Builders of small assembly machines, laboratory automation and workshop fixtures need a hollow rotary table gearbox: a geared turntable with a hole through its middle, so that cables and air lines can rise to the fixture. They order it from a catalogue without a motor and add their own servo. It indexes, dwells and indexes again, endlessly in either direction, and is never regreased. Many units replace tables in existing machines, so the outside faces are fixed. Little room is left above the mounting plate, but the plate can be cut away under one side.

The maker turns, mills, grinds, cuts gears, works sheet metal and assembles. It has no gear-tooth grinder and no nitriding. Suppliers offer castings, forgings, mouldings, sintered parts, heat treatment, coatings and catalogue components.

| Target | Value |
|---|---|
| Volume | 1,000 a year |
| Factory cost, without motor | 350 euros at most |
| Reduction | 30:1 |
| Output torque | 20 N m rated, 40 N m in starts and stops |
| Output speed | 100 rpm |
| Payload | 2,450 N thrust with 50 N m tilt |
| Lost motion | 8 arcmin at most |
| Clear bore | 55 mm at least |
| Height | 45 mm above the mounting face, 185 mm in all |
| Footprint, with all that turns | 185 x 160 mm |
| Mass | 4 kg at most |
| Surroundings | indoors, 5 to 40 °C, dust and oil mist |
| Machine seat | 130 mm square; four M8 on a 110 mm square; two 5 mm dowels 45 mm along and 60 mm either side of the axis |
| Fixture face | registers 114 h7 and 92 H7; six M5 and two 5 H7 dowel holes on a 104 mm circle |
| Motor | 400 W, 3,000 rpm, 1.27 N m rated, 3.8 N m peak; 60 mm flange, 50 mm pilot, four M4 on a 70 mm circle, shaft 14 x 30 mm |
| Home signal | place for a proximity sensor on two M2.5 screws 14 mm apart |

The designer's answer:

**What the motor and payload ask**

At 30:1 the motor's 1.27 N m becomes 38 N m before losses, so the gears will set the rating, not the motor. The 40 N m peak needs 40/30 = 1.33 N m at the input, about 1.5 N m with losses. Rated output power is 20 N m x 10.5 rad/s = 210 W.

**Thirty to one under a low table**

A worm drive reaches 30:1 in one stage, but at a typical 70 % efficiency it turns 90 W into heat in a small sealed housing. One spur or helical pair with a 14-tooth pinion needs 420 teeth. On a wheel that fits the 130 mm seat, about 116 mm across, that means a module of 0.27, too fine for 40 N m.

I split the ratio. A 10:1 helical pair turns the table, and a 3:1 planetary stage stands in line with its pinion. The fast stage's play is then divided by ten at the table. Pinion, planetary stage and motor hang in a 60 mm column, 63.5 mm from the table axis, through the cut-away plate. Only 39 mm stands above the mounting face.

**A table that is its own bearing**

A catalogue crossed roller bearing of 70 x 100 mm would leave a 7 mm wall inside the 114 mm register and need clamping rings of its own. Two 65 x 85 x 10 ball bearings side by side would take the tilt on a 10 mm base, 5,000 N on each. I grind the raceways into the table's own rings instead: 46 rollers of 5 mm, crossed in turn, on an 89 mm circle.

Half the rollers carry thrust: 2,450/23/sin 45° = 151 N each. Tilt adds 4 x 50/(0.089 x 23)/sin 45° = 138 N on the worst. That 290 N lies on 3.4 mm of flank, about 1,100 MPa, where roller bearings are rated statically at 4,000.

The outer raceway is split at its middle. The upper flank is in the output ring and the lower in a race ring, so rollers are laid in from the open side and no filling hole breaks the track. Twelve M3 screws clamp table gear and race ring to the output ring. At 3 kN each they hold 12 x 3,000 x 0.1 x 0.0515 = 185 N m by friction.

**Teeth that stay as hardened**

The table pair has normal module 0.8, 14 and 140 teeth and a 14° helix. A shift of +0.3 keeps the small pinion from being undercut. Peak tooth force is 40/0.0577 = 693 N. I estimate flank stress at 720 MPa at rated torque and 1,020 at the peak, still to be tested; the flanks last at 1,000. Bought-in tooth grinding would work against the cost aim, so the flanks stay as hobbed and hardened, and lost motion is won by adjustment.

With fixed centres, a stack of ±0.05 mm would add 0.1 x 0.75 = 0.075 mm of backlash, 4.5 arcmin, and take the total past 8. The pinion block therefore slides 0.2 mm each way in two slots. An M4 screw in the housing's nose pushes it into mesh and stays as its stop; 10° of turn moves it 0.02 mm.

**Pinion, planets and their bearings**

The pinion overhangs two 17 x 30 x 7 bearings, its tooth centre 12.25 mm beyond the upper one. At the peak that bearing carries 740 x 23.25/11 = 1,560 N. The helix pushes along the shaft with 693 x tan 14° = 173 N, so a 200 N wave spring keeps the shaft from floating, which would show as lost motion.

The planetary stage has module 0.6: sun 36, three planets of 18, ring 72, hence 1 + 72/36 = 3. With 1.5 N m at the input, each planet pin carries 3 x 1.5/(3 x 0.0162) = 93 N at the peak. The planets turn at 4,000 rpm on their pins, so they run on needle cages. The carrier's shaft has two more 17 x 30 x 7 bearings. The input shaft has one 20 x 42 x 12 bearing and is steadied by the motor shaft.

Slit sleeves with clamp rings grip both 14 mm shafts, so no keyway adds play. A key reaches each clamp screw through an 8 mm hole in the column.

**Materials and cutting for a thousand a year**

Everything made is cut from bar, tube, plate or sheet. A cast housing would need its own tooling, and its hub, seal seat, slots and threads would still be machined. Housing, block, reducer flange and adapter are 6061-T6, anodised. In steel the block alone would gain about 0.55 kg, more than the mass margin.

Rings with raceways are 100Cr6. The output and inner rings are drilled soft, then hardened locally and ground; the race ring is hardened through. Pinion, sun and planets are case-hardened 16MnCr5. Table gear, ring gear, carrier and shafts are 42CrMo4. Using one bearing size four times and one clamp ring twice also serves the cost.

**Grease in, lines through**

Lip seals of 114 x 125 x 5 and 78 x 92 x 6 mm close the table; both are made to order. Four O-rings close the fixed joints of the grease rooms, and sealed ball bearings keep grease out of the clamp rooms. There is no wiring inside. The user's lines pass through the 62 mm bore. A bent flag on the table sweeps past a pad with the two sensor threads.

**Building and opening it**

1. Build the table bearing upside down: output ring, inner ring, rollers and spacers, race ring, gear. Screw it to the housing's hub from behind and press in the seals.
2. Fit the block, then wind in the pinion on its bearings. Set 0.03 mm of backlash at the table's tightest spot and tighten the block.
3. Add the reducer flange with its carrier, and tighten the pinion clamp.
4. Slide on the ring gear, then the input unit, held by four long M4 screws.

Those four heads lie under the motor, so the motor comes off before the planetary stage can be opened.

**Check against the brief**

- Reduction: met, 3 x 10 = 30.
- Torque, 20 and 40 N m: to be tested. The peak's 1,020 MPa is over the lasting 1,000, so the number of peaks in a table's life must be worked out, and the gears widened if it is too high. The drive must be limited to 1.5 N m, since the servo can give 3.8.
- Speed: met, 3,000/30 = 100 rpm; temperature to be tested.
- Thrust and tilt: met by the rollers, 290 N on the worst and under 500 N with the peak tooth forces, which is below 1,500 MPa against 4,000. The stiffness of the housing's 3 mm floor round its hub is to be tested.
- Lost motion: the table mesh gives 0.03/57.7 = 1.8 arcmin and the planets 0.06/16.2/10 = 1.3, so 3.1 at the tightest spot. Gear run-out of 0.04 mm would make it 4.9, and play in the needle cages adds a little. To be tested.
- Bore: met, 62 mm.
- Height: met, 39 mm above the mounting face and 164 mm in all.
- Footprint: met, 165.5 x 144 mm with the flag, which sweeps 7 mm outside the seat.
- Mass: met by estimate, 3.5 kg.
- Seat, fixture face, motor face and sensor place: met as given.
- Dust, oil mist, 5 to 40 °C and grease for life: to be tested.
- Cost: not costed; parts and hours have to be priced against the 350 euros before release. Unground teeth, no casting tools and repeated parts serve it.
- Volume: not shown. No piece that the maker cuts needs a mould of its own, but the machine hours for 1,000 a year have to be added up.

Some weak spots stay open. The gears can be driven backward, so an unbalanced load needs a motor with a brake, and the catalogue must say so. If the pinion's pair alone carries the tooth force, its upper bearing lasts about 2,500 hours of unbroken running at rated torque: with the thrust of spring and teeth, 0.56 x 780 + 1.4 x 287 = 840 N against a rating near 4.5 kN at 1,000 rpm. The buyer must be asked for the running hours; if they are more, the block needs a larger upper bearing. The housing wall round the outer seal is only 2.5 mm at the flats; how far it gives under the seal's press fit is still to be calculated.

design.py (build123d, millimetres) builds the pieces and their assembly, and ends with product, the parts list, where each made piece names the folder of its shop programs. Its other words: bodies: what moves as one, the first standing still; joins: how the copies of a body hold; joints: a tree, each at 0 in the pose drawn; flexible: thin and springy; couples: gears, screws, belts and cables; order: each copy with the way it comes from, and how far; show: about six seconds of the product at work; stands: false if it is held, hung or bolted down; mounted: what a wall, door or bench holds; planet: wheels on a carrier; carries: the load of its use; yearly: how many are made in a year; spec: the ratings, loads, sizes and flows of such a product; lead: screwed in along its way; tools: tool points with their payload. Part 1 of 2:

FILE: design.py
"""Hollow rotary table, 130 mm frame, 30:1: a 3:1 planetary stage drives a 10:1 helical pair under a crossed roller bearing."""
from math import acos, atan, cos, degrees, pi, radians, sin, sqrt, tan

from build123d import *


# ---- Shop standards
EDGE = 0.4  # broken edge
LEAD = 0.5  # lead-in of bores, spigots and shaft ends
MOUTH = 0.3  # countersink of holes
ROOT_R = 0.5  # inside corners of pieces that are quenched
SLIP = 0.03  # clearance of a pilot, taken off the spigot
CLOSE_FIT = 0.01  # clearance of a ground shaft that is pushed in by hand
DRILL_POINT = 140
PITCH = {2.5: 0.45, 3: 0.5, 4: 0.7, 5: 0.8, 8: 1.25}
CLEARANCE = {2.5: 2.9, 3: 3.4, 4: 4.5, 5: 5.5}
COUNTERBORE = {3: 6, 4: 7.5}
CAP_HEAD = {2.5: (4.5, 2), 3: (5.5, 2.5), 4: (7, 3), 5: (8.5, 4)}  # ISO 4762: head, key
DOWEL_D, DOWEL_L, PIN_PRESS, PIN_SLIP = 3, 8, 0.02, 0.1  # a dowel is pressed into one piece and only clocks the other
DOWEL_TIGHT, DOWEL_FREE = DOWEL_D - PIN_PRESS, DOWEL_D + PIN_SLIP
SPRING_PIN_D, SPRING_PIN_L, SPRING_PIN_WALL = 3, 16, 0.6  # ISO 8752, for the holes of hardened rings
REAM_STOCK, REAM_RUN_OUT = 0.2, 1

# ---- Housing; heights from its back face
FLANGE, FLANGE_T, FLANGE_R = 130, 14, 8
BOSS_D, HOUSING_H, NOTCH_R = 141, 24, 9
CENTRES = 63.5  # table axis to input axis
COLUMN, COLUMN_R, NOSE_BLEND = 60, 4, 4
PAD_R, PAD_BLEND = 19, 8
MOUNT_SQUARE, MOUNT_D = 110, 9
SMALL_HOLE_X, SMALL_HOLE_Y, BASE_DOWEL_D, JACK_M = 45, 60, 5, 5
SENSOR_X, SENSOR_GAP, SENSOR_M, SENSOR_THREAD = 76, 14, 2.5, 5
SIDE_SENSOR_GAP, SIDE_SENSOR_DROP, SIDE_SENSOR_THREAD = 19, 9.4, 4  # second sensor place
BORE = 62
OUTER_SEAL_D, OUTER_SEAL_W = 125, 5
SEAL_PRESS, LIP_PRESS = 0.3, 0.3  # on the diameter, in the seat and on the shaft
SEAL_POCKETS, SEAL_POCKET_L, OUTER_SEAL_ANGLE, INNER_SEAL_ANGLE = 16, 3, 5, 12  # moulded into the backs of both seals
FLOOR, GEAR_ROOM_D = 3, 119
PLINTH_D, PLINTH_H = 92, 10.5  # takes the inner screws of the pinion block
HUB_D, HUB_H = 77, 16
HUB_M, HUB_SCREWS, HUB_PCD, HUB_SCREW_L, HUB_THREAD = 4, 8, 70, 20, 10
HEAD_SLOT_W, HEAD_SLOT_H = 8, 4.5
HUB_DOWEL_ANGLE = 180 / HUB_SCREWS
PINION_ROOM_D, PINION_ROOM_H = 16, 14
# The pinion block slides toward the table axis in two slots, one for its spigot and one for its dowel. A set screw in the end of the nose
# pushes it into mesh, 0.02 for 10 degrees, and stays as its stop against the teeth's separating force
BLOCK_SEAT_H, MESH_TRAVEL, MESH_M, MESH_SCREW_L, MESH_SCREW_Z = 7.5, 0.2, 4, 12, 4.5

# ---- Output ring; heights from its joint with the race ring, in the middle of the raceway
RING_D, RING_H, RING_Z = 114, 21.5, 17.5
REGISTER_D, INNER_SEAL_W, INNER_SEAL_DROP = 92, 6, 4.5
FACE_PCD, FACE_M, FACE_HOLES, FACE_THREAD, FACE_DOWEL_D, FACE_DOWEL_H = 104, 5, 6, 8, 5, 8
RING_WEB_D, RING_WEB_Z, RING_SKIRT_H = 86, 6.5, 2.5
TABLE_ANGLE = -6
INNER_SEAL_Z = RING_H - INNER_SEAL_DROP - INNER_SEAL_W

# ---- Crossed roller bearing; its rollers are selected for a light preload
# The outer raceway is split, so that the rollers are laid in from one side and both flanks run unbroken: the upper one is ground in the output ring,
# the lower one in the race ring, which the screws of the table gear clamp into the output ring's skirt
RACE_PCD, RACE_GAP, RACE_RELIEF = 89, 1, 1.3
RACE_RING_D, RACE_RING_H, GEAR_SPIGOT_D, GEAR_SPIGOT_H = 110, 4.5, 94, 1.5
# The row is full: pushed together it leaves 0.9 in all, for the spacers to swell, and none of them has room to topple
ROLLERS, ROLLER_D, ROLLER_L, SPACER_D, SPACER_T, SPACER_HOLE = 46, 5, 4.8, 4.8, 1.04, 1.5
RACE_DEPTH = ROLLER_D / sqrt(2)
RACE_OUTER_D, RACE_INNER_D = RACE_PCD + RACE_GAP, RACE_PCD - RACE_GAP

# ---- Inner ring; heights from the face that stands on the hub
SLEEVE_D, SLEEVE_H, SLEEVE_CHAMFER = 78, 20, 1.3
SKIRT_H, LAND_H, LAND_R = 4.5, 7, 1
HUB_ORING, HUB_GROOVE_D, HUB_GROOVE_W, HUB_GROOVE_Z = (77, 1), 78.6, 1.3, -2.6
INNER_RACE_Z = RING_Z - HUB_H

# ---- Table stage, 10:1
# Tooth flanks stay as cut and hardened, since the shop has neither a gear grinder nor nitriding
# The table's mesh is set to 0.03 of backlash at its tightest spot, and each mesh of a planet has 0.06
PRESSURE_ANGLE, BACKLASH = 20, 0.015  # taken off each gear but the planets
TABLE_MODULE, PINION_TEETH, GEAR_TEETH, SHIFT = 0.8, 14, 140, 0.3
HELIX = degrees(acos(TABLE_MODULE * (PINION_TEETH + GEAR_TEETH) / (2 * CENTRES)))
GEAR_W, PINION_W = 9.5, 10.5
PINION_SHANK_D, PINION_SHANK_L, PINION_PRESS = 8, 16, 0.03  # the shank is thinner than the tooth roots, so that the hob runs right through
GEAR_M, GEAR_SCREWS, GEAR_PCD, GEAR_SCREW_L, GEAR_THREAD, GEAR_HEAD_H = 3, 12, 103, 16, 6.2, 3.3
GEAR_PIN_ANGLE, GEAR_PIN_H = 60, 5
GEAR_Z = RING_Z - RACE_RING_H - GEAR_W

# ---- Home flag; heights from its screws
FLAG_T, FLAG_W, FLAG_BEND = 0.91, 5, 1
FLAG_SWEEP_R, FLAG_TOP, FLAG_TIP = 72, 4.8, -6.2
FLAG_FOOT_W, FLAG_FOOT_TOP, FLAG_FOOT_END = 17, 2.8, -3.4
FLAG_M, FLAG_SCREW_GAP, FLAG_SCREW_L, FLAG_THREAD, FLAG_DROP = 2.5, 12, 5, 5, 8
FLAG_SEAT_R, FLAG_SEAT_LOW, FLAG_SEAT_HIGH = 56.3, -3.5, 4.5  # flat under the foot

# ---- Bearings (bore, outside, width, inside and outside of the seals) and circlips (seat, groove, thickness, groove width, radial width, lug)
B6903, B6004 = (17, 30, 7, 21.2, 26), (20, 42, 12, 27, 37)
DIN471_17, DIN471_20 = (17, 16.2, 1, 1.1, 2.3, 3.8), (20, 19, 1.2, 1.3, 2.6, 4)
DIN472_30, DIN472_42 = (30, 31.4, 1.2, 1.3, 3, 4.8), (42, 44.5, 1.75, 1.85, 4.1, 5.9)
BALL_SHARE = 0.55  # of a bearing's radial section
JOURNAL_FIT = 0.01  # mean interference of a k5 journal in its bearing; the outer rings slide into H7 seats
SHOULDER_D, ABUTMENT_D, JOURNAL_END = 20, 26, 2.5
BEARING_SPACER_D, BEARING_SPACER_H = B6903[1] - 0.1, 2

# ---- Clamp rings and slit sleeves, for 14 mm shafts
SHAFT_D, CLAMP_BORE, CLAMP_D, CLAMP_W, SLIT_W, SLIT_L = 14, 16, 34, 10, 1, 12
CLAMP_M, CLAMP_SCREW_X, CLAMP_SEAT_Y, CLAMP_SCREW_L, SLEEVE_L = 4, 11, 5, 16, 10.5
# A dog-point screw in the back of each ring enters a hole in the sleeve: the slack ring stays behind its access hole, slit over slit
LOCATOR_M, LOCATOR_L, DOG_D, DOG_L, DOG_HOLE_D, LOCATOR_ACCESS_D = 3, 5, 2, 0.75, 2.2, 4  # ISO 4028
ACCESS_X, ACCESS_D = 10.5, 8

# ---- Pinion block; heights from its lower face
BLOCK_H, BLOCK_ACCESS_Z = 42.5, 11
BLOCK_SPIGOT_D, BLOCK_SPIGOT_H, BLOCK_ROOM_D, BLOCK_ROOM_H, BLOCK_BEARING_Z = 34, 7, 40, 16.5, 24
BLOCK_STEP_H, BLOCK_DOWEL_X, BLOCK_DOWEL_Y = 3, -24, 8  # the table gear passes over the spigot's low half
# End float of the helical pinion would be lost motion at the table: a wave spring presses its bearings against their collar and the block's
# shoulder with 200 N, where the teeth push back with 87 N at the rated torque and 174 N at the peak
WAVE_BORE, WAVE_D, WAVE_H, WAVE_FREE_H = 24.4, 29.6, 2, 3.1
BLOCK_SPACER_Z = BLOCK_BEARING_Z - WAVE_H - BEARING_SPACER_H
BLOCK_CLIP_Z = BLOCK_SPACER_Z - DIN472_30[2]
BLOCK_M, BLOCK_SCREW_X, BLOCK_SCREW_Y, BLOCK_SCREW_L, BLOCK_HEAD_H, BLOCK_THREAD = 4, 25, 16.5, 35, 14, 7.6
FACE_ORING, FACE_GROOVE_W, FACE_GROOVE_H = (38, 1.5), 2, 1.15

# ---- Pinion shaft; heights from the underside of its lower bearing
PINION_COLLAR_H, PINION_BORE_L = 4, 16
PINION_SWELL = 0.01  # the upper journal is ground this much under its k5 size, and the pinion's shank widens it when pressed in
PINION_PAIR_H = 2 * B6903[2] + PINION_COLLAR_H
PINION_CLAMP_Z = BLOCK_ACCESS_Z + CLAMP_W / 2 - BLOCK_BEARING_Z
PINION_FOOT_Z = PINION_CLAMP_Z - SLEEVE_L
PINION_TEETH_Z = BLOCK_H - BLOCK_BEARING_Z + GEAR_Z - (PINION_W - GEAR_W) / 2

# ---- Reducer flange; heights from the face on the ring gear
FLANGE_NECK_H, REDUCER_FLANGE_H, CORNER_D = 9.5, 19, 80
PILOT_D, PILOT_H, PILOT_ROOM = 50, 3, 4  # pilot of a 60 mm servo flange
BOLT_PCD, FLANGE_M, FLANGE_SCREW_L, FLANGE_THREAD = 70, 5, 20, 12
CAGE_ROOM_D, CAGE_ROOM_Z, FLANGE_BEARING_Z = 42, -0.5, 2
# The carrier's bearings stand ring on ring; a spacer lifts the fixed circlip 1 clear above the lugs of the turning one
CARRIER_PAIR_H = 2 * B6903[2]
FLANGE_CLIP_Z = FLANGE_BEARING_Z + CARRIER_PAIR_H + BEARING_SPACER_H

# ---- Ring gear and its joints
RING_GEAR_H = 23.5
CASE_SPIGOT_D, CASE_SPIGOT_H, CASE_RECESS_H = 46, 3.6, 3.8
CASE_ORING, CASE_GROOVE_D, CASE_GROOVE_W, CASE_GROOVE_Z = (44, 1), 44.4, 1.3, 1.6
CASE_M, CASE_PCD, CASE_ANGLE, CASE_SCREW_L, CASE_THREAD, CASE_HEAD_H, CASE_DOWEL_ANGLE = 4, 52.5, 60, 50, 8.5, 20.5, 15

# ---- Planetary stage, 3:1
PLANET_MODULE, SUN_TEETH, PLANET_TEETH, PLANETS, RING_ADDENDUM = 0.6, 36, 18, 3, 0.8
RING_TEETH = SUN_TEETH + 2 * PLANET_TEETH
ORBIT_R = PLANET_MODULE * (SUN_TEETH + PLANET_TEETH) / 2
PLANET_W, PLANET_BORE, PLANET_PIN_D, PLANET_PIN_L, NEEDLE_L, NEEDLE_PLAY = 10, 5, 3, 18, 7, 0.02  # needle cage K 3 x 5 x 7
PLANET_TRACK_D = PLANET_BORE + 0.01  # ground H6, so that the needles keep their play on an m6 pin
PLANET_BACKLASH = 0.045  # taken off each planet, whose meshes also take up the play of the ring gear's two pilots
WASHER_D, WASHER_T, WASHER_BORE, WASHER_HUB_L, WASHER_PRESS = 7.5, 0.5, 3.2, 1.4, 0.03
SUN_W, SUN_NECK_D, SUN_NECK_L, SUN_NECK_R, SUN_SHANK_D, SUN_SHANK_L, SUN_PRESS = 11, 16, 6, 1, 10, 8.5, 0.03

# ---- Carrier; heights from the lower face of its cage
CAGE_D, CAGE_H, CAGE_PLATE, CAGE_BORE, CAGE_BORE_H, CAGE_LIFT = 41, 20, 3.9, 24, 16, 2
WINDOW_D, WINDOW_R, END_FLOAT, CARRIER_L, KNOCK_OUT_D = 32, 25, 0.2, 61, 2
WINDOW_H = PLANET_W + 2 * WASHER_T + END_FLOAT
CARRIER_BEARING_Z = RING_GEAR_H + FLANGE_BEARING_Z - CAGE_LIFT

# ---- Motor adapter and input shaft; heights from the motor face
ADAPTER_H, CONE_LOW, CONE_HIGH, CONE_BLEND, ADAPTER_ACCESS_Z = 40, 12.5, 28.5, 8, 10.5
MOTOR_M, MOTOR_THREAD, MOTOR_SHAFT_ROOM = 4, 10, 31  # 60 mm servo flange with a 14 x 30 shaft
ADAPTER_ROOM_D, INPUT_BEARING_Z, INPUT_COLLAR_D = 38, 22, 24
INPUT_CLAMP_Z = ADAPTER_ACCESS_Z + CLAMP_W / 2
INPUT_FOOT_Z = INPUT_CLAMP_Z - SLEEVE_L

# ---- Heights in the product
Z_FLANGE = ADAPTER_H + RING_GEAR_H
Z_BLOCK = Z_FLANGE + REDUCER_FLANGE_H
Z_HOUSING = Z_BLOCK + BLOCK_H
Z_RING = Z_HOUSING + RING_Z
Z_FACE = Z_RING + RING_H
Z_GEAR = Z_HOUSING + GEAR_Z
Z_CAGE = ADAPTER_H + CAGE_LIFT
Z_PLANET = Z_CAGE + CAGE_PLATE + WASHER_T + END_FLOAT / 2
Z_CARRIER_PAIR = Z_FLANGE + FLANGE_BEARING_Z
Z_PINION_PAIR = Z_BLOCK + BLOCK_BEARING_Z

STANDING = (Align.CENTER, Align.CENTER, Align.MIN)


def polar(r, angle):
    return r * cos(radians(angle)), r * sin(radians(angle))


def bolt_circle(d, count, first=0):
    return [polar(d / 2, first + k * 360 / count) for k in range(count)]


def corners(x, y, centre=0):
    return [(centre + i * x, j * y) for i, j in ((1, 1), (-1, 1), (-1, -1), (1, -1))]


# ---- Hole patterns
MOUNT_HOLES = corners(MOUNT_SQUARE / 2, MOUNT_SQUARE / 2)
BASE_DOWELS = [(SMALL_HOLE_X, SMALL_HOLE_Y), (SMALL_HOLE_X, -SMALL_HOLE_Y)]
JACK_HOLE = [(-SMALL_HOLE_X, -SMALL_HOLE_Y)]
SENSOR_HOLES = [(-SENSOR_X, side * SENSOR_GAP / 2) for side in (1, -1)]
SIDE_SENSOR_HOLES = [(side * SIDE_SENSOR_GAP / 2, HOUSING_H - SIDE_SENSOR_DROP) for side in (1, -1)]
HUB_HOLES = bolt_circle(HUB_PCD, HUB_SCREWS)
HUB_DOWEL = bolt_circle(HUB_PCD, 1, HUB_DOWEL_ANGLE)
FACE_TAPS = bolt_circle(FACE_PCD, FACE_HOLES, 180 / FACE_HOLES)
FACE_DOWELS = bolt_circle(FACE_PCD, 2)
GEAR_HOLES = bolt_circle(GEAR_PCD, GEAR_SCREWS, 180 / GEAR_SCREWS)
GEAR_PINS = bolt_circle(GEAR_PCD, 2, GEAR_PIN_ANGLE)
FLAG_HOLES = [(side * FLAG_SCREW_GAP / 2, RING_H - FLAG_DROP) for side in (1, -1)]
BLOCK_HOLES = corners(BLOCK_SCREW_X, BLOCK_SCREW_Y)
NOSE_HOLES = corners(BLOCK_SCREW_X, BLOCK_SCREW_Y, -CENTRES)
BLOCK_DOWEL, NOSE_DOWEL = ([(centre + BLOCK_DOWEL_X, BLOCK_DOWEL_Y)] for centre in (0, -CENTRES))
BOLT_HOLES = bolt_circle(BOLT_PCD, 4, 45)
CASE_HOLES = bolt_circle(CASE_PCD, 4, CASE_ANGLE)
FLANGE_DOWEL, ADAPTER_DOWEL = ([place] for place in bolt_circle(CASE_PCD, 2, CASE_DOWEL_ANGLE))
PLANET_PINS = bolt_circle(2 * ORBIT_R, PLANETS)
DOWEL_H = DOWEL_L / 2


# ---- Features that several pieces share
def section(*steps):
    """Half section of a turned piece from its corners (diameter, height) or (diameter, height, chamfer)."""
    points = [Vector(step[0] / 2, step[1]) for step in steps]
    outline = []
    for k, (step, point) in enumerate(zip(steps, points)):
        neighbours = points[k - 1], points[(k + 1) % len(points)]
        outline += [point + (other - point).normalized() * step[2] for other in neighbours] if len(step) > 2 else [point]
    with BuildSketch(Plane.XZ) as sketch:
        with BuildLine():
            Polyline(*outline, close=True)
        make_face()
    return sketch.sketch


def hole(*steps, point=False, mouth=MOUTH):
    """A hole from z = 0 down through its steps (diameter, depth), with a countersunk mouth; a blind one ends in the drill's point."""
    first, (last, depth) = steps[0][0], steps[-1]
    wall = [(first + 2 * mouth, 0), (first, -mouth)] if mouth else [(first, 0)]
    for k, (d, end) in enumerate(steps):
        wall += [(d, -steps[k - 1][1]), (d, -end)] if k else [(d, -end)]
    tip = depth + point * last / 2 / tan(radians(DRILL_POINT / 2))
    with BuildPart(mode=Mode.PRIVATE) as cutter:
        revolve(section((0, 0), *wall, (0, -tip)), Axis.Z)
    return cutter.part


def guide_slot(width, depth, mouth):
    """A slot from z = 0 down, with a lead-in, in which a round piece of its width has the mesh's travel along X."""
    with BuildPart(mode=Mode.PRIVATE) as cutter:
        with BuildSketch():
            SlotCenterToCenter(2 * MESH_TRAVEL, width + 2 * mouth)
        extrude(amount=-mouth, taper=45)
        extrude(cutter.faces().sort_by(Axis.Z)[0], depth - mouth)
    return cutter.part


def tap_run_out(m):
    return 2 * PITCH[m]


def ream_drill(d):
    return round(d - REAM_STOCK, 1)


def tapped(m, thread):
    return hole((m, thread), (m - PITCH[m], thread + tap_run_out(m)), point=True)


def reamed(d, depth):
    return hole((d, depth), (ream_drill(d), depth + REAM_RUN_OUT), point=True)


def from_above(places, z):
    return [Pos(x, y, z) for x, y in places]


def from_below(places, z):
    return [Pos(x, y, z) * Rot(180, 0, 0) for x, y in places]


def from_side(places, way, distance):
    """Places (across, height) on the upright face that looks along way, "+X", "-X" or "-Y", at a distance from the axis."""
    turn = {"+X": 0, "-X": 180, "-Y": -90}[way]
    return [Rot(0, 0, turn) * Pos(distance, across, z) * Rot(0, 90, 0) for across, z in places]


def drill(cutter, places):
    """The holes of one pattern, to be taken out of a piece."""
    return [place * cutter for place in places]


def circle_at(part, d, z):
    return [edge for edge in part.edges().filter_by(GeomType.CIRCLE) if abs(edge.radius - d / 2) + abs(edge.arc_center.Z - z) < SLIP]


def raceway(z, outward):
    """Corners of a 90 degree V raceway with its relief, rising in z; outward is 1 in the outer ring and -1 in the inner."""
    lip, foot = RACE_GAP / 2, RACE_DEPTH - RACE_RELIEF / 2
    half = [(lip, RACE_DEPTH - lip), (foot, RACE_RELIEF / 2), (RACE_DEPTH, RACE_RELIEF / 2)]
    return [(RACE_PCD + 2 * outward * r, z - h) for r, h in half] + [(RACE_PCD + 2 * outward * r, z + h) for r, h in half[::-1]]


def outer_flank(way):
    """Corners of the upper (1) or lower (-1) half of the outer raceway, from the joint at z = 0 to its lip."""
    half = raceway(0, 1)[3:]
    return [(half[0][0], 0), *((d, way * z) for d, z in half)]


def groove(seat, bottom, start, end):
    return [(seat, start), (bottom, start), (bottom, end), (seat, end)]


def clip_groove(clip, z, way=1, fit=0):
    """Corners of a circlip groove that begins at z and runs up (1) or down (-1)."""
    seat, bottom, _, width, *_ = clip
    return groove(seat + fit, bottom, z, z + way * width)


def sleeve_cuts(foot, way):
    """The slit of a clamping sleeve that ends at the height foot, and the hole on the side way for the screw that locates its ring."""
    slit = Pos(0, 0, foot) * Box(CLAMP_D, SLIT_W, SLIT_L, align=STANDING, mode=Mode.PRIVATE)
    return [slit, *drill(hole((DOG_HOLE_D, CLAMP_BORE / 2), mouth=0), from_side([(0, foot + SLEEVE_L - CLAMP_W / 2)], way, CLAMP_BORE / 2))]


def pitch_radius(module, teeth, helix=0):
    return module * teeth / 2 / cos(radians(helix))


def tip_diameter(module, teeth, shift=0, helix=0):
    return 2 * (pitch_radius(module, teeth, helix) + module * (1 + shift))


def involute_teeth(module, teeth, shift=0, helix=0, addendum=1, dedendum=1.25, backlash=BACKLASH):
    """Transverse section of an involute gear, with a tooth on +X."""
    pitch = pitch_radius(module, teeth, helix)
    alpha = atan(tan(radians(PRESSURE_ANGLE)) / cos(radians(helix)))
    base, root, tip = pitch * cos(alpha), pitch - module * (dedendum - shift), pitch + module * (addendum + shift)
    half = (pi / 2 + 2 * shift * tan(radians(PRESSURE_ANGLE))) / teeth - backlash / 2 / pitch + tan(alpha) - alpha
    start = max(base, root)
    radii = [start + (tip - start) * share for share in (0, 0.15, 0.4, 0.7, 1)]
    flank = [(r, degrees(half - tan(acos(base / r)) + acos(base / r))) for r in radii]
    step, foot = 360 / teeth, flank[0][1]
    with BuildLine(mode=Mode.PRIVATE) as tooth:
        for side in (-1, 1):
            Spline(*(polar(r, side * angle) for r, angle in flank))
            if root < base:
                Line(polar(root, side * foot), polar(base, side * foot))
        ThreePointArc(polar(tip, -flank[-1][1]), polar(tip, 0), polar(tip, flank[-1][1]))
        ThreePointArc(polar(root, foot), polar(root, step / 2), polar(root, step - foot))
    return Face(Wire([edge.rotate(Axis.Z, k * step) for k in range(teeth) for edge in tooth.edges()]))


def tooth_lead_in(tip, z, way):
    """What a chamfer takes off the teeth at the end z, which looks up (1) or down (-1), so that they slide into mesh."""
    return section((tip - 2 * LEAD, z), (tip + 2 * LEAD, z), (tip + 2 * LEAD, z - way * 2 * LEAD))


def twist(teeth, length):
    """Degrees that a right-handed tooth of the table stage winds over a length."""
    return degrees(length * tan(radians(HELIX)) / pitch_radius(TABLE_MODULE, teeth, HELIX))


def ring_gear_gaps():
    """The opening of the ring gear, which has a tooth on +X."""
    return involute_teeth(PLANET_MODULE, RING_TEETH, addendum=1.25, dedendum=RING_ADDENDUM, backlash=-BACKLASH).rotate(Axis.Z, 180 / RING_TEETH)


def flange_outline():
    with BuildSketch() as sketch:
        RectangleRounded(FLANGE, FLANGE, FLANGE_R)
        with Locations((-CENTRES, 0)):
            RectangleRounded(COLUMN, COLUMN, COLUMN_R)
        fillet([v for v in sketch.vertices() if abs(v.X + FLANGE / 2) + abs(abs(v.Y) - COLUMN / 2) < EDGE], NOSE_BLEND)
    return sketch.sketch


def boss_outline():
    with BuildSketch() as sketch:
        Circle(BOSS_D / 2)
        with Locations((FLANGE / 2, 0)):
            Rectangle(BOSS_D, FLANGE, align=(Align.MAX, Align.CENTER), mode=Mode.INTERSECT)
        with Locations((-CENTRES, 0)):
            Circle(PAD_R)
        fillet([v for v in sketch.vertices() if v.X < -CENTRES and abs(v.Y) > PAD_R / 2], PAD_BLEND)
        with Locations(*MOUNT_HOLES):
            Circle(NOTCH_R, mode=Mode.SUBTRACT)
    return sketch.sketch


# ---- Made pieces
def make_housing():
    with BuildPart() as housing:
        extrude(flange_outline(), FLANGE_T)
        chamfer(housing.edges().group_by(Axis.Z)[0], EDGE)
        extrude(Plane.XY.offset(FLANGE_T) * boss_outline(), HOUSING_H - FLANGE_T)
        chamfer(housing.edges().group_by(Axis.Z)[-1], EDGE)
        # Gear room, seal seat, the hub for the inner ring, and the through bore
        seat = HOUSING_H - OUTER_SEAL_W
        revolve(section((0, 0), (BORE + 2 * LEAD, 0), (BORE, LEAD), (BORE, HUB_H), (HUB_D - SLIP, HUB_H, LEAD), (HUB_D - SLIP, PLINTH_H), (PLINTH_D, PLINTH_H),
                        (PLINTH_D, FLOOR), (GEAR_ROOM_D, FLOOR), (GEAR_ROOM_D, seat), (OUTER_SEAL_D, seat), (OUTER_SEAL_D, HOUSING_H - LEAD),
                        (OUTER_SEAL_D + 2 * LEAD, HOUSING_H), (0, HOUSING_H)), Axis.Z, mode=Mode.SUBTRACT)
        # Slots for the pinion block's spigot and dowel, room for the pinion, and the thread of the mesh screw
        add(drill(guide_slot(BLOCK_SPIGOT_D, BLOCK_SEAT_H, LEAD), from_below([(-CENTRES, 0)], 0)), mode=Mode.SUBTRACT)
        add(drill(guide_slot(DOWEL_FREE, DOWEL_H + LEAD, MOUTH), from_below(NOSE_DOWEL, 0)), mode=Mode.SUBTRACT)
        add(drill(hole((PINION_ROOM_D, PINION_ROOM_H), mouth=0), from_below([(-CENTRES, 0)], 0)), mode=Mode.SUBTRACT)
        add(drill(hole((MESH_M, COLUMN / 2)), from_side([(0, MESH_SCREW_Z)], "-X", CENTRES + COLUMN / 2)), mode=Mode.SUBTRACT)
        add(drill(tapped(BLOCK_M, BLOCK_THREAD), from_below(NOSE_HOLES, 0)), mode=Mode.SUBTRACT)
        # Screws of the inner ring; their heads lie in slots that open into the bore
        with BuildSketch():
            with PolarLocations((HUB_PCD - HEAD_SLOT_W) / 2, HUB_SCREWS):
                SlotCenterToCenter(HEAD_SLOT_W, HEAD_SLOT_W)
        extrude(amount=HEAD_SLOT_H, mode=Mode.SUBTRACT)
        add(drill(hole((CLEARANCE[HUB_M], HUB_H), mouth=0), from_above(HUB_HOLES, HUB_H)), mode=Mode.SUBTRACT)
        add(drill(reamed(DOWEL_TIGHT, DOWEL_H), from_above(HUB_DOWEL, HUB_H)), mode=Mode.SUBTRACT)
        # Mounting face: M8 bolts on a 110 square, two 5 H7 dowels, one jacking thread
        for d, places in ((MOUNT_D, MOUNT_HOLES), (BASE_DOWEL_D, BASE_DOWELS), (JACK_M, JACK_HOLE)):
            add(drill(hole((d, FLANGE_T)), from_above(places, FLANGE_T)), mode=Mode.SUBTRACT)
        # Threads for a home sensor
        add(drill(tapped(SENSOR_M, SENSOR_THREAD), from_above(SENSOR_HOLES, HOUSING_H)), mode=Mode.SUBTRACT)
        add(drill(tapped(SENSOR_M, SIDE_SENSOR_THREAD), from_side(SIDE_SENSOR_HOLES, "+X", FLANGE / 2)), mode=Mode.SUBTRACT)
    return housing.part


def make_output_ring():
    with BuildPart() as ring:
        revolve(section((RACE_RING_D, -RING_SKIRT_H, MOUTH), (RACE_RING_D, 0), *outer_flank(1), (RACE_OUTER_D, RING_WEB_Z), (RING_WEB_D, RING_WEB_Z), (RING_WEB_D, INNER_SEAL_Z),
                        (REGISTER_D, INNER_SEAL_Z), (REGISTER_D, RING_H, LEAD), (RING_D, RING_H, LEAD), (RING_D, -RING_SKIRT_H, MOUTH)), Axis.Z)
        fillet(circle_at(ring, RACE_OUTER_D, RING_WEB_Z) + circle_at(ring, REGISTER_D, INNER_SEAL_Z) + circle_at(ring, RACE_RING_D, 0), ROOT_R)
        # Output face: six M5 and two 5 H7 on a 104 circle, between the 114 h7 and 92 H7 registers
        add(drill(tapped(FACE_M, FACE_THREAD), from_above(FACE_TAPS, RING_H)), mode=Mode.SUBTRACT)
        add(drill(reamed(FACE_DOWEL_D, FACE_DOWEL_H), from_above(FACE_DOWELS, RING_H)), mode=Mode.SUBTRACT)
        # Screws and pins of the gear
        add(drill(tapped(GEAR_M, GEAR_THREAD), from_below(GEAR_HOLES, 0)), mode=Mode.SUBTRACT)
        add(drill(hole((SPRING_PIN_D, GEAR_PIN_H), point=True), from_below(GEAR_PINS, 0)), mode=Mode.SUBTRACT)
        # Seat and threads of the flag
        with Locations((-FLAG_SEAT_R, 0, RING_H - FLAG_DROP + FLAG_SEAT_LOW)):
            Box(RING_D, RING_D, FLAG_SEAT_HIGH - FLAG_SEAT_LOW, align=(Align.MAX, Align.CENTER, Align.MIN), mode=Mode.SUBTRACT)
        add(drill(tapped(FLAG_M, FLAG_THREAD), from_side(FLAG_HOLES, "-X", FLAG_SEAT_R)), mode=Mode.SUBTRACT)
    return ring.part


def make_inner_ring():
    with BuildPart() as ring:
        revolve(section((BORE, 0), (HUB_D, 0), *groove(HUB_D, HUB_GROOVE_D, HUB_GROOVE_Z + HUB_GROOVE_W / 2, HUB_GROOVE_Z - HUB_GROOVE_W / 2), (HUB_D, -SKIRT_H, LEAD),
                        (RACE_INNER_D, -SKIRT_H, MOUTH), *raceway(INNER_RACE_Z, -1), (RACE_INNER_D, LAND_H, LEAD),
                        (SLEEVE_D, LAND_H), (SLEEVE_D, SLEEVE_H, LEAD), (BORE, SLEEVE_H, SLEEVE_CHAMFER)), Axis.Z)
        fillet(circle_at(ring, SLEEVE_D, LAND_H), LAND_R)
        fillet(circle_at(ring, HUB_D, 0), ROOT_R)
        add(drill(tapped(HUB_M, HUB_THREAD), from_below(HUB_HOLES, 0)), mode=Mode.SUBTRACT)
        add(drill(hole((DOWEL_FREE, DOWEL_H + LEAD), point=True), from_below(HUB_DOWEL, 0)), mode=Mode.SUBTRACT)
    return ring.part


def make_race_ring():
    """Carries the lower flank of the outer raceway and centres the table gear; the origin is the middle of the bearing."""
    pilot, spigot, end = RACE_RING_D - CLOSE_FIT, GEAR_SPIGOT_D - CLOSE_FIT, -RACE_RING_H - GEAR_SPIGOT_H
    with BuildPart() as ring:
        revolve(section(*outer_flank(-1), (RACE_OUTER_D, end, MOUTH), (spigot, end, LEAD), (spigot, -RACE_RING_H), (pilot, -RACE_RING_H, MOUTH), (pilot, 0, LEAD)), Axis.Z)
        fillet(circle_at(ring, spigot, -RACE_RING_H), ROOT_R)
        add(drill(hole((CLEARANCE[GEAR_M], RACE_RING_H)), from_below(GEAR_HOLES + GEAR_PINS, -RACE_RING_H)), mode=Mode.SUBTRACT)
    return ring.part


def make_table_gear():
    with BuildPart() as gear:
        teeth = involute_teeth(TABLE_MODULE, GEAR_TEETH, -SHIFT, HELIX)
        add(Solid.extrude_linear_with_rotation(teeth, (0, 0, 0), (0, 0, GEAR_W), twist(GEAR_TEETH, GEAR_W)))
        add(drill(hole((GEAR_SPIGOT_D, GEAR_W), mouth=LEAD), from_above([(0, 0)], GEAR_W))
            + drill(hole((COUNTERBORE[GEAR_M], GEAR_HEAD_H), (CLEARANCE[GEAR_M], GEAR_W), mouth=0), from_below(GEAR_HOLES, 0))
            + drill(hole((SPRING_PIN_D, GEAR_W)), from_below(GEAR_PINS, 0)), mode=Mode.SUBTRACT)
    return gear.part


def make_home_flag():
    """Carries no load, and bends before it can crush a finger. The origin lies on the ring's flat, between the two screws; +X points away from the table axis."""
    reach = FLAG_SWEEP_R - FLAG_SEAT_R
    with BuildPart() as flag:
        with BuildSketch(Plane.XZ) as strip:
            Polygon((0, 0), (FLAG_T, 0), (FLAG_T, FLAG_TOP - FLAG_T), (reach - FLAG_T, FLAG_TOP - FLAG_T), (reach - FLAG_T, FLAG_TIP), (reach, FLAG_TIP),
                    (reach, FLAG_TOP), (0, FLAG_TOP), align=None)
            fillet(strip.vertices().group_by(Axis.Y)[-2], FLAG_BEND)
            fillet(strip.vertices().group_by(Axis.Y)[-1], FLAG_BEND + FLAG_T)
        extrude(amount=FLAG_W / 2, both=True)
        with BuildSketch(Plane.YZ):
            with Locations((0, FLAG_FOOT_END)):
                RectangleRounded(FLAG_FOOT_W, FLAG_FOOT_TOP - FLAG_FOOT_END, LEAD, align=(Align.CENTER, Align.MIN))
            with GridLocations(FLAG_SCREW_GAP, 0, 2, 1):
                Circle(CLEARANCE[FLAG_M] / 2, mode=Mode.SUBTRACT)
        extrude(amount=FLAG_T)
    return flag.part


def make_pinion_block():
    top, seat = BLOCK_H + BLOCK_SPIGOT_H, B6903[1]
    with BuildPart() as block:
        with BuildSketch():
            RectangleRounded(COLUMN, COLUMN, COLUMN_R)
        extrude(amount=BLOCK_H)
        chamfer(block.edges().group_by(Axis.Z)[0] + block.edges().group_by(Axis.Z)[-1], EDGE)
        # Spigot; the mesh screw bears on its high half
        revolve(section((0, BLOCK_H), (BLOCK_SPIGOT_D - SLIP, BLOCK_H), (BLOCK_SPIGOT_D - SLIP, top, LEAD), (0, top)), Axis.Z)
        with Locations((0, 0, BLOCK_H + BLOCK_STEP_H)):
            Box(COLUMN, COLUMN, BLOCK_SPIGOT_H, align=(Align.MIN, Align.CENTER, Align.MIN), mode=Mode.SUBTRACT)
        add(drill(reamed(DOWEL_TIGHT, DOWEL_H), from_above(BLOCK_DOWEL, BLOCK_H)), mode=Mode.SUBTRACT)
        # Pilot of the reducer, room for the clamp, and the bearing seat
        shoulder = BLOCK_BEARING_Z + PINION_PAIR_H
        revolve(section((0, 0), (PILOT_D + 2 * LEAD, 0), (PILOT_D, LEAD), (PILOT_D, PILOT_ROOM), (BLOCK_ROOM_D, PILOT_ROOM), (BLOCK_ROOM_D, BLOCK_ROOM_H),
                        (seat, BLOCK_ROOM_H, MOUTH), *clip_groove(DIN472_30, BLOCK_CLIP_Z), (seat, shoulder), (ABUTMENT_D, shoulder),
                        (ABUTMENT_D, top), (0, top)), Axis.Z, mode=Mode.SUBTRACT)
        with BuildSketch(Plane.XY.offset(BLOCK_H)):  # O-ring groove
            Circle((sum(FACE_ORING) + FACE_GROOVE_W) / 2)
            Circle((sum(FACE_ORING) - FACE_GROOVE_W) / 2, mode=Mode.SUBTRACT)
        extrude(amount=-FACE_GROOVE_H, mode=Mode.SUBTRACT)
        add(drill(hole((COUNTERBORE[BLOCK_M], BLOCK_HEAD_H), (CLEARANCE[BLOCK_M], BLOCK_H), mouth=0), from_below(BLOCK_HOLES, 0)), mode=Mode.SUBTRACT)
        add(drill(tapped(FLANGE_M, FLANGE_THREAD), from_below(BOLT_HOLES, 0)), mode=Mode.SUBTRACT)
        # M8 hole through which a key reaches the clamp screw
        add(drill(hole((ACCESS_D, COLUMN / 3)), from_side([(-ACCESS_X, BLOCK_ACCESS_Z)], "-Y", COLUMN / 2)), mode=Mode.SUBTRACT)
        # Hole under the table through which the clamp ring's locating screw goes in
        add(drill(hole((LOCATOR_ACCESS_D, COLUMN / 2)), from_side([(0, BLOCK_ACCESS_Z)], "+X", COLUMN / 2)), mode=Mode.SUBTRACT)
    return block.part


def make_pinion_shaft():
    journal, low, high, floor = B6903[0] + JOURNAL_FIT, B6903[2], B6903[2] + PINION_COLLAR_H, PINION_FOOT_Z + PINION_BORE_L
    upper = journal - PINION_SWELL
    with BuildPart() as shaft:
        revolve(section((PINION_SHANK_D, floor), (SHAFT_D, floor), (SHAFT_D, PINION_FOOT_Z, MOUTH), (CLAMP_BORE - SLIP, PINION_FOOT_Z, MOUTH), (CLAMP_BORE - SLIP, PINION_CLAMP_Z),
                        (journal, PINION_CLAMP_Z + LEAD), (journal, low), (SHOULDER_D, low), (SHOULDER_D, high), (upper, high),
                        (upper, PINION_TEETH_Z, LEAD), (PINION_SHANK_D, PINION_TEETH_Z, LEAD)), Axis.Z)
        fillet(circle_at(shaft, SHAFT_D, floor), ROOT_R)
        add(sleeve_cuts(PINION_FOOT_Z, "+X"), mode=Mode.SUBTRACT)
    return shaft.part


def make_pinion():
    """The origin is the face of the teeth that seats on the pinion shaft."""
    shank = PINION_SHANK_D + PINION_PRESS
    with BuildPart() as pinion:
        revolve(section((0, -PINION_SHANK_L), (shank, -PINION_SHANK_L, LEAD), (shank, 0), (0, 0)), Axis.Z)
        teeth = involute_teeth(TABLE_MODULE, PINION_TEETH, SHIFT, HELIX)
        add(Solid.extrude_linear_with_rotation(teeth, (0, 0, 0), (0, 0, PINION_W), -twist(PINION_TEETH, PINION_W)))
        fillet(circle_at(pinion, shank, 0), ROOT_R)
        revolve(tooth_lead_in(tip_diameter(TABLE_MODULE, PINION_TEETH, SHIFT, HELIX), PINION_W, 1), Axis.Z, mode=Mode.SUBTRACT)
    return pinion.part


def make_clamp_ring():
    """The origin is the middle of the ring; the slit lies on +X, the locating screw on -X, and the clamp screw comes from -Y."""
    with BuildPart() as clamp:
        revolve(section((CLAMP_BORE, -CLAMP_W / 2, MOUTH), (CLAMP_D, -CLAMP_W / 2, LEAD), (CLAMP_D, CLAMP_W / 2, LEAD), (CLAMP_BORE, CLAMP_W / 2, MOUTH)), Axis.Z)
        Box(CLAMP_D, SLIT_W, CLAMP_W, align=(Align.MIN, Align.CENTER, Align.CENTER), mode=Mode.SUBTRACT)
        screw = hole((COUNTERBORE[CLAMP_M], CLAMP_D / 2 - CLAMP_SEAT_Y), (CLEARANCE[CLAMP_M], CLAMP_D / 2), (CLAMP_M, CLAMP_D), mouth=0)
        add(drill(screw, from_side([(CLAMP_SCREW_X, 0)], "-Y", CLAMP_D / 2)), mode=Mode.SUBTRACT)
        add(drill(hole((LOCATOR_M, CLAMP_D / 2)), from_side([(0, 0)], "-X", CLAMP_D / 2)), mode=Mode.SUBTRACT)
    return clamp.part


def make_bearing_spacer():
    with BuildPart() as spacer:
        revolve(section((ABUTMENT_D, 0), (BEARING_SPACER_D, 0), (BEARING_SPACER_D, BEARING_SPACER_H, MOUTH), (ABUTMENT_D, BEARING_SPACER_H, MOUTH)), Axis.Z)
    return spacer.part


def make_reducer_flange():
    top, seat, spigot = REDUCER_FLANGE_H + PILOT_H, B6903[1], CASE_SPIGOT_D - SLIP
    with BuildPart() as flange:
        revolve(section((CAGE_ROOM_D, -CASE_SPIGOT_H), (spigot, -CASE_SPIGOT_H, LEAD), *groove(spigot, CASE_GROOVE_D, -CASE_GROOVE_Z - CASE_GROOVE_W / 2, -CASE_GROOVE_Z + CASE_GROOVE_W / 2),
                        (spigot, 0), (COLUMN, 0, MOUTH), (COLUMN, FLANGE_NECK_H), (CORNER_D, FLANGE_NECK_H, EDGE), (CORNER_D, REDUCER_FLANGE_H, EDGE),
                        (PILOT_D - SLIP, REDUCER_FLANGE_H), (PILOT_D - SLIP, top, LEAD), (seat, top, LEAD), *clip_groove(DIN472_30, FLANGE_CLIP_Z)[::-1],
                        (seat, FLANGE_BEARING_Z), (ABUTMENT_D, FLANGE_BEARING_Z), (ABUTMENT_D, CAGE_ROOM_Z, MOUTH), (CAGE_ROOM_D, CAGE_ROOM_Z)), Axis.Z)
        with BuildSketch(Plane.XY.offset(FLANGE_NECK_H)):
            Rectangle(2 * CORNER_D, 2 * CORNER_D)
            Rectangle(COLUMN, COLUMN, mode=Mode.SUBTRACT)
        extrude(amount=REDUCER_FLANGE_H, mode=Mode.SUBTRACT)
        add(drill(hole((CLEARANCE[FLANGE_M], REDUCER_FLANGE_H - FLANGE_NECK_H)), from_above(BOLT_HOLES, REDUCER_FLANGE_H)), mode=Mode.SUBTRACT)
        add(drill(tapped(CASE_M, CASE_THREAD), from_below(CASE_HOLES, 0)), mode=Mode.SUBTRACT)
        add(drill(reamed(DOWEL_TIGHT, DOWEL_H), from_below(FLANGE_DOWEL, 0)), mode=Mode.SUBTRACT)
    return flange.part


def make_carrier():
    journal, clip, roof = B6903[0] + JOURNAL_FIT, CARRIER_BEARING_Z + CARRIER_PAIR_H, CAGE_PLATE + WINDOW_H
    # The cage's waist gives the windows their lead-in
    waist = [(CAGE_D, CAGE_PLATE - LEAD), (CAGE_D - 2 * LEAD, CAGE_PLATE), (CAGE_D - 2 * LEAD, roof), (CAGE_D, roof + LEAD)]
    with BuildPart() as carrier:
        revolve(section((0, CAGE_BORE_H), (CAGE_BORE, CAGE_BORE_H), (CAGE_BORE, 0, LEAD), (CAGE_D, 0, LEAD), *waist, (CAGE_D, CAGE_H, LEAD), (SHOULDER_D, CAGE_H),
                        (SHOULDER_D, CARRIER_BEARING_Z), (journal, CARRIER_BEARING_Z), *clip_groove(DIN471_17, clip, fit=JOURNAL_FIT), (journal, clip + JOURNAL_END, MOUTH),
                        (SHAFT_D - CLOSE_FIT, clip + JOURNAL_END), (SHAFT_D - CLOSE_FIT, CARRIER_L, LEAD), (0, CARRIER_L)), Axis.Z)
        with BuildSketch(Plane.XY.offset(CAGE_PLATE)):
            with PolarLocations(WINDOW_R, PLANETS):
                Circle(WINDOW_D / 2)
        extrude(amount=WINDOW_H, mode=Mode.SUBTRACT)
        # Each pin is pressed up to a shoulder, behind which a punch can reach it
        add(drill(hole((PLANET_PIN_D - PIN_PRESS, PLANET_PIN_L), (KNOCK_OUT_D, CAGE_H)), from_below(PLANET_PINS, 0)), mode=Mode.SUBTRACT)
    return carrier.part


def make_planet():
    with BuildPart() as planet:
        extrude(involute_teeth(PLANET_MODULE, PLANET_TEETH, backlash=PLANET_BACKLASH), PLANET_W, dir=(0, 0, 1))
        revolve(tooth_lead_in(tip_diameter(PLANET_MODULE, PLANET_TEETH), 0, -1), Axis.Z, mode=Mode.SUBTRACT)
        add(drill(hole((PLANET_TRACK_D, PLANET_W)), from_below([(0, 0)], 0) + from_above([(0, 0)], PLANET_W)), mode=Mode.SUBTRACT)
    return planet.part


def make_thrust_washer():
    """Its hub is pressed into the planet, so that two of them shut the needle cage in; the origin lies on the planet's face."""
    hub = PLANET_TRACK_D + WASHER_PRESS
    with BuildPart() as washer:
        revolve(section((WASHER_BORE, -WASHER_HUB_L), (hub, -WASHER_HUB_L), (hub, 0), (WASHER_D, 0), (WASHER_D, WASHER_T), (WASHER_BORE, WASHER_T, MOUTH)), Axis.Z)
    return washer.part


def make_sun_gear():
    """The origin is the shoulder that seats on the input shaft."""
    shank = SUN_SHANK_D + SUN_PRESS
    with BuildPart() as sun:
        revolve(section((0, -SUN_SHANK_L), (shank, -SUN_SHANK_L, LEAD), (shank, 0), (SUN_NECK_D, 0, MOUTH), (SUN_NECK_D, SUN_NECK_L), (0, SUN_NECK_L)), Axis.Z)
        extrude(Plane.XY.offset(SUN_NECK_L) * involute_teeth(PLANET_MODULE, SUN_TEETH), SUN_W, dir=(0, 0, 1))
        fillet(circle_at(sun, SUN_NECK_D, SUN_NECK_L), SUN_NECK_R)
        fillet(circle_at(sun, shank, 0), ROOT_R)
        revolve(tooth_lead_in(tip_diameter(PLANET_MODULE, SUN_TEETH), SUN_NECK_L + SUN_W, 1), Axis.Z, mode=Mode.SUBTRACT)
    return sun.part


def make_ring_gear():
    with BuildPart() as ring:
        revolve(section((CASE_SPIGOT_D, 0, MOUTH), (COLUMN, 0, MOUTH), (COLUMN, RING_GEAR_H, MOUTH), (CASE_SPIGOT_D, RING_GEAR_H, MOUTH), (CASE_SPIGOT_D, RING_GEAR_H - CASE_RECESS_H),
                        (CAGE_D, RING_GEAR_H - CASE_RECESS_H), (CAGE_D, CASE_RECESS_H), (CASE_SPIGOT_D, CASE_RECESS_H)), Axis.Z)
        add(drill(hole((CLEARANCE[CASE_M], RING_GEAR_H), mouth=0), from_above(CASE_HOLES, RING_GEAR_H)), mode=Mode.SUBTRACT)
        add(drill(hole((DOWEL_FREE, DOWEL_H + LEAD), point=True), from_above(FLANGE_DOWEL, RING_GEAR_H) + from_below(ADAPTER_DOWEL, 0)), mode=Mode.SUBTRACT)
        extrude(ring_gear_gaps(), RING_GEAR_H, dir=(0, 0, 1), mode=Mode.SUBTRACT)
    return ring.part


def make_input_shaft():
    """The origin lies in the motor face."""
    journal, collar = B6004[0] + JOURNAL_FIT, INPUT_BEARING_Z + B6004[2]
    with BuildPart() as shaft:
        revolve(section((SHAFT_D, INPUT_FOOT_Z, MOUTH), (CLAMP_BORE - SLIP, INPUT_FOOT_Z, MOUTH), (CLAMP_BORE - SLIP, INPUT_CLAMP_Z), (journal, INPUT_CLAMP_Z, LEAD),
                        *clip_groove(DIN471_20, INPUT_BEARING_Z, -1, JOURNAL_FIT)[::-1], (journal, collar), (INPUT_COLLAR_D, collar), (INPUT_COLLAR_D, ADAPTER_H, LEAD),
                        (SUN_SHANK_D, ADAPTER_H, LEAD), (SUN_SHANK_D, MOTOR_SHAFT_ROOM), (SHAFT_D, MOTOR_SHAFT_ROOM)), Axis.Z)
        add(sleeve_cuts(INPUT_FOOT_Z, "-X"), mode=Mode.SUBTRACT)
    return shaft.part

def make_motor_adapter():
    top, seat, spigot, ring = ADAPTER_H + CASE_SPIGOT_H, B6004[1], CASE_SPIGOT_D - SLIP, ADAPTER_H + CASE_GROOVE_Z
    with BuildPart() as adapter:
        revolve(section((PILOT_D, 0, LEAD), (CORNER_D, 0, EDGE), (CORNER_D, CONE_LOW), (COLUMN, CONE_HIGH), (COLUMN, ADAPTER_H, MOUTH), (spigot, ADAPTER_H),
                        *groove(spigot, CASE_GROOVE_D, ring - CASE_GROOVE_W / 2, ring + CASE_GROOVE_W / 2), (spigot, top, LEAD), (seat, top, LEAD),
                        *clip_groove(DIN472_42, INPUT_BEARING_Z + B6004[2])[::-1], (seat, INPUT_BEARING_Z), (ADAPTER_ROOM_D, INPUT_BEARING_Z),
                        (ADAPTER_ROOM_D, PILOT_ROOM, LEAD), (PILOT_D, PILOT_ROOM)), Axis.Z)
        fillet(circle_at(adapter, COLUMN, CONE_HIGH), CONE_BLEND)
        with BuildSketch():
            Rectangle(2 * CORNER_D, 2 * CORNER_D)
            Rectangle(COLUMN, COLUMN, mode=Mode.SUBTRACT)
        extrude(amount=ADAPTER_H, mode=Mode.SUBTRACT)
        # Motor face: 50 H7 pilot and four M4 on a 70 circle
        add(drill(tapped(MOTOR_M, MOTOR_THREAD), from_below(BOLT_HOLES, 0)), mode=Mode.SUBTRACT)
        add(drill(hole((COUNTERBORE[CASE_M], CASE_HEAD_H), (CLEARANCE[CASE_M], ADAPTER_H), mouth=0), from_below(CASE_HOLES, 0)), mode=Mode.SUBTRACT)
        add(drill(reamed(DOWEL_TIGHT, DOWEL_H), from_above(ADAPTER_DOWEL, ADAPTER_H)), mode=Mode.SUBTRACT)
        # Hole through which a key reaches the motor clamp
        add(drill(hole((ACCESS_D, COLUMN / 3)), from_side([(ACCESS_X, ADAPTER_ACCESS_Z)], "-Y", COLUMN / 2)), mode=Mode.SUBTRACT)
    return adapter.part


# ---- Bought pieces
def make_cap_screw(m, length):
    head, key = CAP_HEAD[m]
    with BuildPart() as screw:
        revolve(section((0, -length), (m, -length, 0.12 * m), (m, 0), (head, 0), (head, m, 0.1 * m), (0, m)), Axis.Z)
        with BuildSketch(Plane.XY.offset(m)):
            RegularPolygon(key / 2, 6, major_radius=False)
        extrude(amount=-0.55 * m, mode=Mode.SUBTRACT)
    return screw.part


def make_set_screw(m, length, dog=0):
    """The origin is the middle of its top face; it has a flat point, or a dog point of that length."""
    point = [(DOG_D, -length), (DOG_D, dog - length), (m, dog - length, 0.12 * m)] if dog else [(m, -length, 0.12 * m)]
    with BuildPart() as screw:
        revolve(section((0, -length), *point, (m, 0), (0, 0)), Axis.Z)
        with BuildSketch():
            RegularPolygon(m / 4, 6, major_radius=False)
        extrude(amount=-0.6 * m, mode=Mode.SUBTRACT)
    return screw.part


def make_pin(d, length):
    with BuildPart() as pin:
        revolve(section((0, 0), (d, 0, 0.1 * d), (d, length, 0.1 * d), (0, length)), Axis.Z)
    return pin.part


def make_spring_pin():
    bore = SPRING_PIN_D - 2 * SPRING_PIN_WALL
    with BuildPart() as pin:
        revolve(section((bore, 0), (SPRING_PIN_D, 0, MOUTH), (SPRING_PIN_D, SPRING_PIN_L, MOUTH), (bore, SPRING_PIN_L)), Axis.Z)
        Box(SPRING_PIN_D, MOUTH, SPRING_PIN_L, align=(Align.MIN, Align.CENTER, Align.MIN), mode=Mode.SUBTRACT)
    return pin.part


def ball_row(bearing, play):
    """The balls of a bearing as one ring, or with play the track that they run in."""
    bore, outside, width, *_ = bearing
    with BuildPart(mode=Mode.PRIVATE) as row:
        with Locations((0, 0, width / 2)):
            Torus((bore + outside) / 4, (outside - bore) / 4 * BALL_SHARE + play)
    return row.part


def make_bearing_inner(bearing):
    """The inner ring with the balls."""
    bore, _, width, split, _ = bearing
    with BuildPart() as ring:
        revolve(section((bore, 0, MOUTH), (split, 0), (split, width), (bore, width, MOUTH)), Axis.Z)
        add(ball_row(bearing, 0))
    return ring.part


def make_bearing_outer(bearing):
    """The outer ring with its two seals, which lie behind its faces."""
    _, outside, width, split, seal = bearing
    with BuildPart() as ring:
        revolve(section((split + 0.1, MOUTH), (seal, MOUTH), (seal, 0), (outside, 0, MOUTH), (outside, width, MOUTH), (seal, width), (seal, width - MOUTH),
                        (split + 0.1, width - MOUTH)), Axis.Z)
        add(ball_row(bearing, CLOSE_FIT), mode=Mode.SUBTRACT)
    return ring.part


def make_circlip(clip):
    """With its two plier lugs on +X, which stand out from a shaft's groove and in from a bore's."""
    seat, bottom, thickness, _, width, lug = clip
    r, way = bottom / 2, 1 if bottom < seat else -1
    with BuildPart() as ring:
        with BuildSketch():
            Circle(max(r, r + way * lug))
            Circle(min(r, r + way * lug), mode=Mode.SUBTRACT)
            Rectangle(bottom, 2.4 * lug, align=(Align.MIN, Align.CENTER), mode=Mode.INTERSECT)
        extrude(amount=thickness)
        revolve(section(*groove(bottom, bottom + 2 * way * width, 0, thickness)), Axis.Z)
        with BuildSketch():
            Rectangle(bottom, 0.6 * lug, align=(Align.MIN, Align.CENTER))
            with Locations(*(polar(r + way * lug / 2, side * degrees(0.75 * lug / (r + way * lug / 2))) for side in (1, -1))):
                Circle(lug / 5)
        extrude(amount=thickness, mode=Mode.SUBTRACT)
    return ring.part


def make_wave_spring():
    # Drawn as the ring that its waves fill at the fitted height
    with BuildPart() as spring:
        revolve(section(*groove(WAVE_BORE, WAVE_D, 0, WAVE_H)), Axis.Z)
    return spring.part


def make_o_ring(bore, cord):
    with BuildPart() as ring:
        Torus((bore + cord) / 2, cord / 2)
    return ring.part


def make_lip_seal(shaft, seat, width):
    """Radial shaft seal with its closed back upward: case, back with two moulded grooves and a row of pockets, dust lip and main lip."""
    outside, lip, case, back = seat + SEAL_PRESS, shaft - LIP_PRESS, seat - 2.4, width - 1.4
    flex = shaft + 4.6
    grooves = [corner for d in (case, flex) for corner in ((d + 2 * MOUTH, width), (d, width - MOUTH), (d - 2 * MOUTH, width))]
    with BuildPart() as seal:
        revolve(section((case, 0), (outside, 0, LEAD), (outside, width, MOUTH), *grooves, (shaft + 2, width), (shaft + 1.6, width - 0.6), (shaft, width - 0.4),
                        (shaft, width - 0.8), (shaft + 1, width - 1.3), (lip, width - 2), (shaft + 1.6, width - 3.2), (shaft + 3.6, width - 3.2),
                        (shaft + 3.6, back), (case, back)), Axis.Z)
        with BuildSketch(Plane.XY.offset(width)):
            with PolarLocations((case + flex) / 4, SEAL_POCKETS):
                Rectangle((case - flex) / 2 - 2 * EDGE, SEAL_POCKET_L)
        extrude(amount=-EDGE, mode=Mode.SUBTRACT)
    return seal.part


def make_roller():
    with BuildPart() as roller:
        revolve(section((0, -ROLLER_L / 2), (ROLLER_D, -ROLLER_L / 2, MOUTH), (ROLLER_D, ROLLER_L / 2, MOUTH), (0, ROLLER_L / 2)), Axis.Z)
    return roller.part


def make_roller_spacer():
    with BuildPart() as spacer:
        Cylinder(SPACER_D / 2, SPACER_T)
        Hole(SPACER_HOLE / 2)
    return spacer.part


def make_needle_set():
    # Needles and cage are drawn as one sleeve
    with BuildPart() as cage:
        revolve(section(*groove(PLANET_PIN_D + NEEDLE_PLAY, PLANET_BORE - NEEDLE_PLAY, 0, NEEDLE_L)), Axis.Z)
    return cage.part


# ---- Places
TABLE = Rot(0, 0, TABLE_ANGLE)
INPUT_AXIS = Pos(-CENTRES, 0, 0)
ROLLER_STEP = 360 / ROLLERS
SPACER_LEAN = degrees(atan(sin(radians(ROLLER_STEP / 2))))  # a spacer lies flat on both its crossed rollers
GEAR_LEAN = TABLE_ANGLE + twist(GEAR_TEETH, GEAR_W / 2)
PINION_ANGLE = 180 / PINION_TEETH - GEAR_LEAN * GEAR_TEETH / PINION_TEETH + twist(PINION_TEETH, PINION_W / 2)


def in_column(z, angle=0):
    return INPUT_AXIS * Pos(0, 0, z) * Rot(0, 0, angle)


def in_race(steps):
    return TABLE * Rot(0, 0, steps * ROLLER_STEP) * Pos(RACE_PCD / 2, 0, Z_RING)


def on_planet_pins(z):
    return [INPUT_AXIS * Pos(x, y, z) for x, y in PLANET_PINS]


if __name__ == "__main__":
    pair_levels = [Z_PINION_PAIR, Z_PINION_PAIR + B6903[2] + PINION_COLLAR_H, Z_CARRIER_PAIR, Z_CARRIER_PAIR + B6903[2]]
    pinion_clamp = in_column(Z_BLOCK + BLOCK_ACCESS_Z) * Rot(0, 180, 0)
    motor_clamp = in_column(ADAPTER_ACCESS_Z)
    flag_seat = TABLE * Rot(0, 0, 180) * Pos(FLAG_SEAT_R, 0, Z_FACE - FLAG_DROP)
    roller, roller_spacer, planet, clamp_ring, bearing_spacer = make_roller(), make_roller_spacer(), make_planet(), make_clamp_ring(), make_bearing_spacer()
    inner_6903, outer_6903 = make_bearing_inner(B6903), make_bearing_outer(B6903)
    shaft_clip, bore_clip = make_circlip(DIN471_17), make_circlip(DIN472_30)
    dowel, spring_pin, planet_pin = make_pin(DOWEL_D, DOWEL_L), make_spring_pin(), make_pin(PLANET_PIN_D, PLANET_PIN_L)
    needle_set, thrust_washer, case_o_ring = make_needle_set(), make_thrust_washer(), make_o_ring(*CASE_ORING)
    hub_screw, gear_screw, flag_screw = make_cap_screw(HUB_M, HUB_SCREW_L), make_cap_screw(GEAR_M, GEAR_SCREW_L), make_cap_screw(FLAG_M, FLAG_SCREW_L)
    block_screw, flange_screw = make_cap_screw(BLOCK_M, BLOCK_SCREW_L), make_cap_screw(FLANGE_M, FLANGE_SCREW_L)
    case_screw, clamp_screw, locating_screw = make_cap_screw(CASE_M, CASE_SCREW_L), make_cap_screw(CLAMP_M, CLAMP_SCREW_L), make_set_screw(LOCATOR_M, LOCATOR_L, DOG_L)

    assembly = Compound(children=[
        Pos(0, 0, Z_HOUSING) * make_housing(),  # Housing-1
        TABLE * Pos(0, 0, Z_RING) * make_output_ring(),  # Output ring-1
        Pos(0, 0, Z_HOUSING + HUB_H) * make_inner_ring(),  # Inner ring-1
        *[in_race(k) * Rot(0, 45 * (-1) ** k, 0) * roller for k in range(ROLLERS)],  # Roller
        *[in_race(k + 0.5) * Rot(90 + SPACER_LEAN * (-1) ** k, 0, 0) * roller_spacer for k in range(ROLLERS)],  # Roller spacer
        TABLE * Pos(0, 0, Z_RING) * make_race_ring(),  # Race ring-1
        TABLE * Pos(0, 0, Z_GEAR) * make_table_gear(),  # Table gear-1
        *[TABLE * place * spring_pin for place in from_above(GEAR_PINS, Z_RING + GEAR_PIN_H - SPRING_PIN_L)],  # Gear pin
        *[TABLE * place * gear_screw for place in from_below(GEAR_HOLES, Z_GEAR + GEAR_HEAD_H)],  # Gear screw
        Pos(*HUB_DOWEL[0], Z_HOUSING + HUB_H - DOWEL_H) * dowel,  # Hub dowel-1
        Pos(0, 0, Z_HOUSING + HUB_H + HUB_GROOVE_Z) * make_o_ring(*HUB_ORING),  # Hub O-ring-1
        *[place * hub_screw for place in from_below(HUB_HOLES, Z_HOUSING + HEAD_SLOT_H)],  # Hub screw
        Pos(0, 0, Z_HOUSING + HOUSING_H - OUTER_SEAL_W) * Rot(0, 0, OUTER_SEAL_ANGLE) * make_lip_seal(RING_D, OUTER_SEAL_D, OUTER_SEAL_W),  # Outer seal-1
        Pos(0, 0, Z_RING + INNER_SEAL_Z) * Rot(0, 0, INNER_SEAL_ANGLE) * make_lip_seal(SLEEVE_D, REGISTER_D, INNER_SEAL_W),  # Inner seal-1
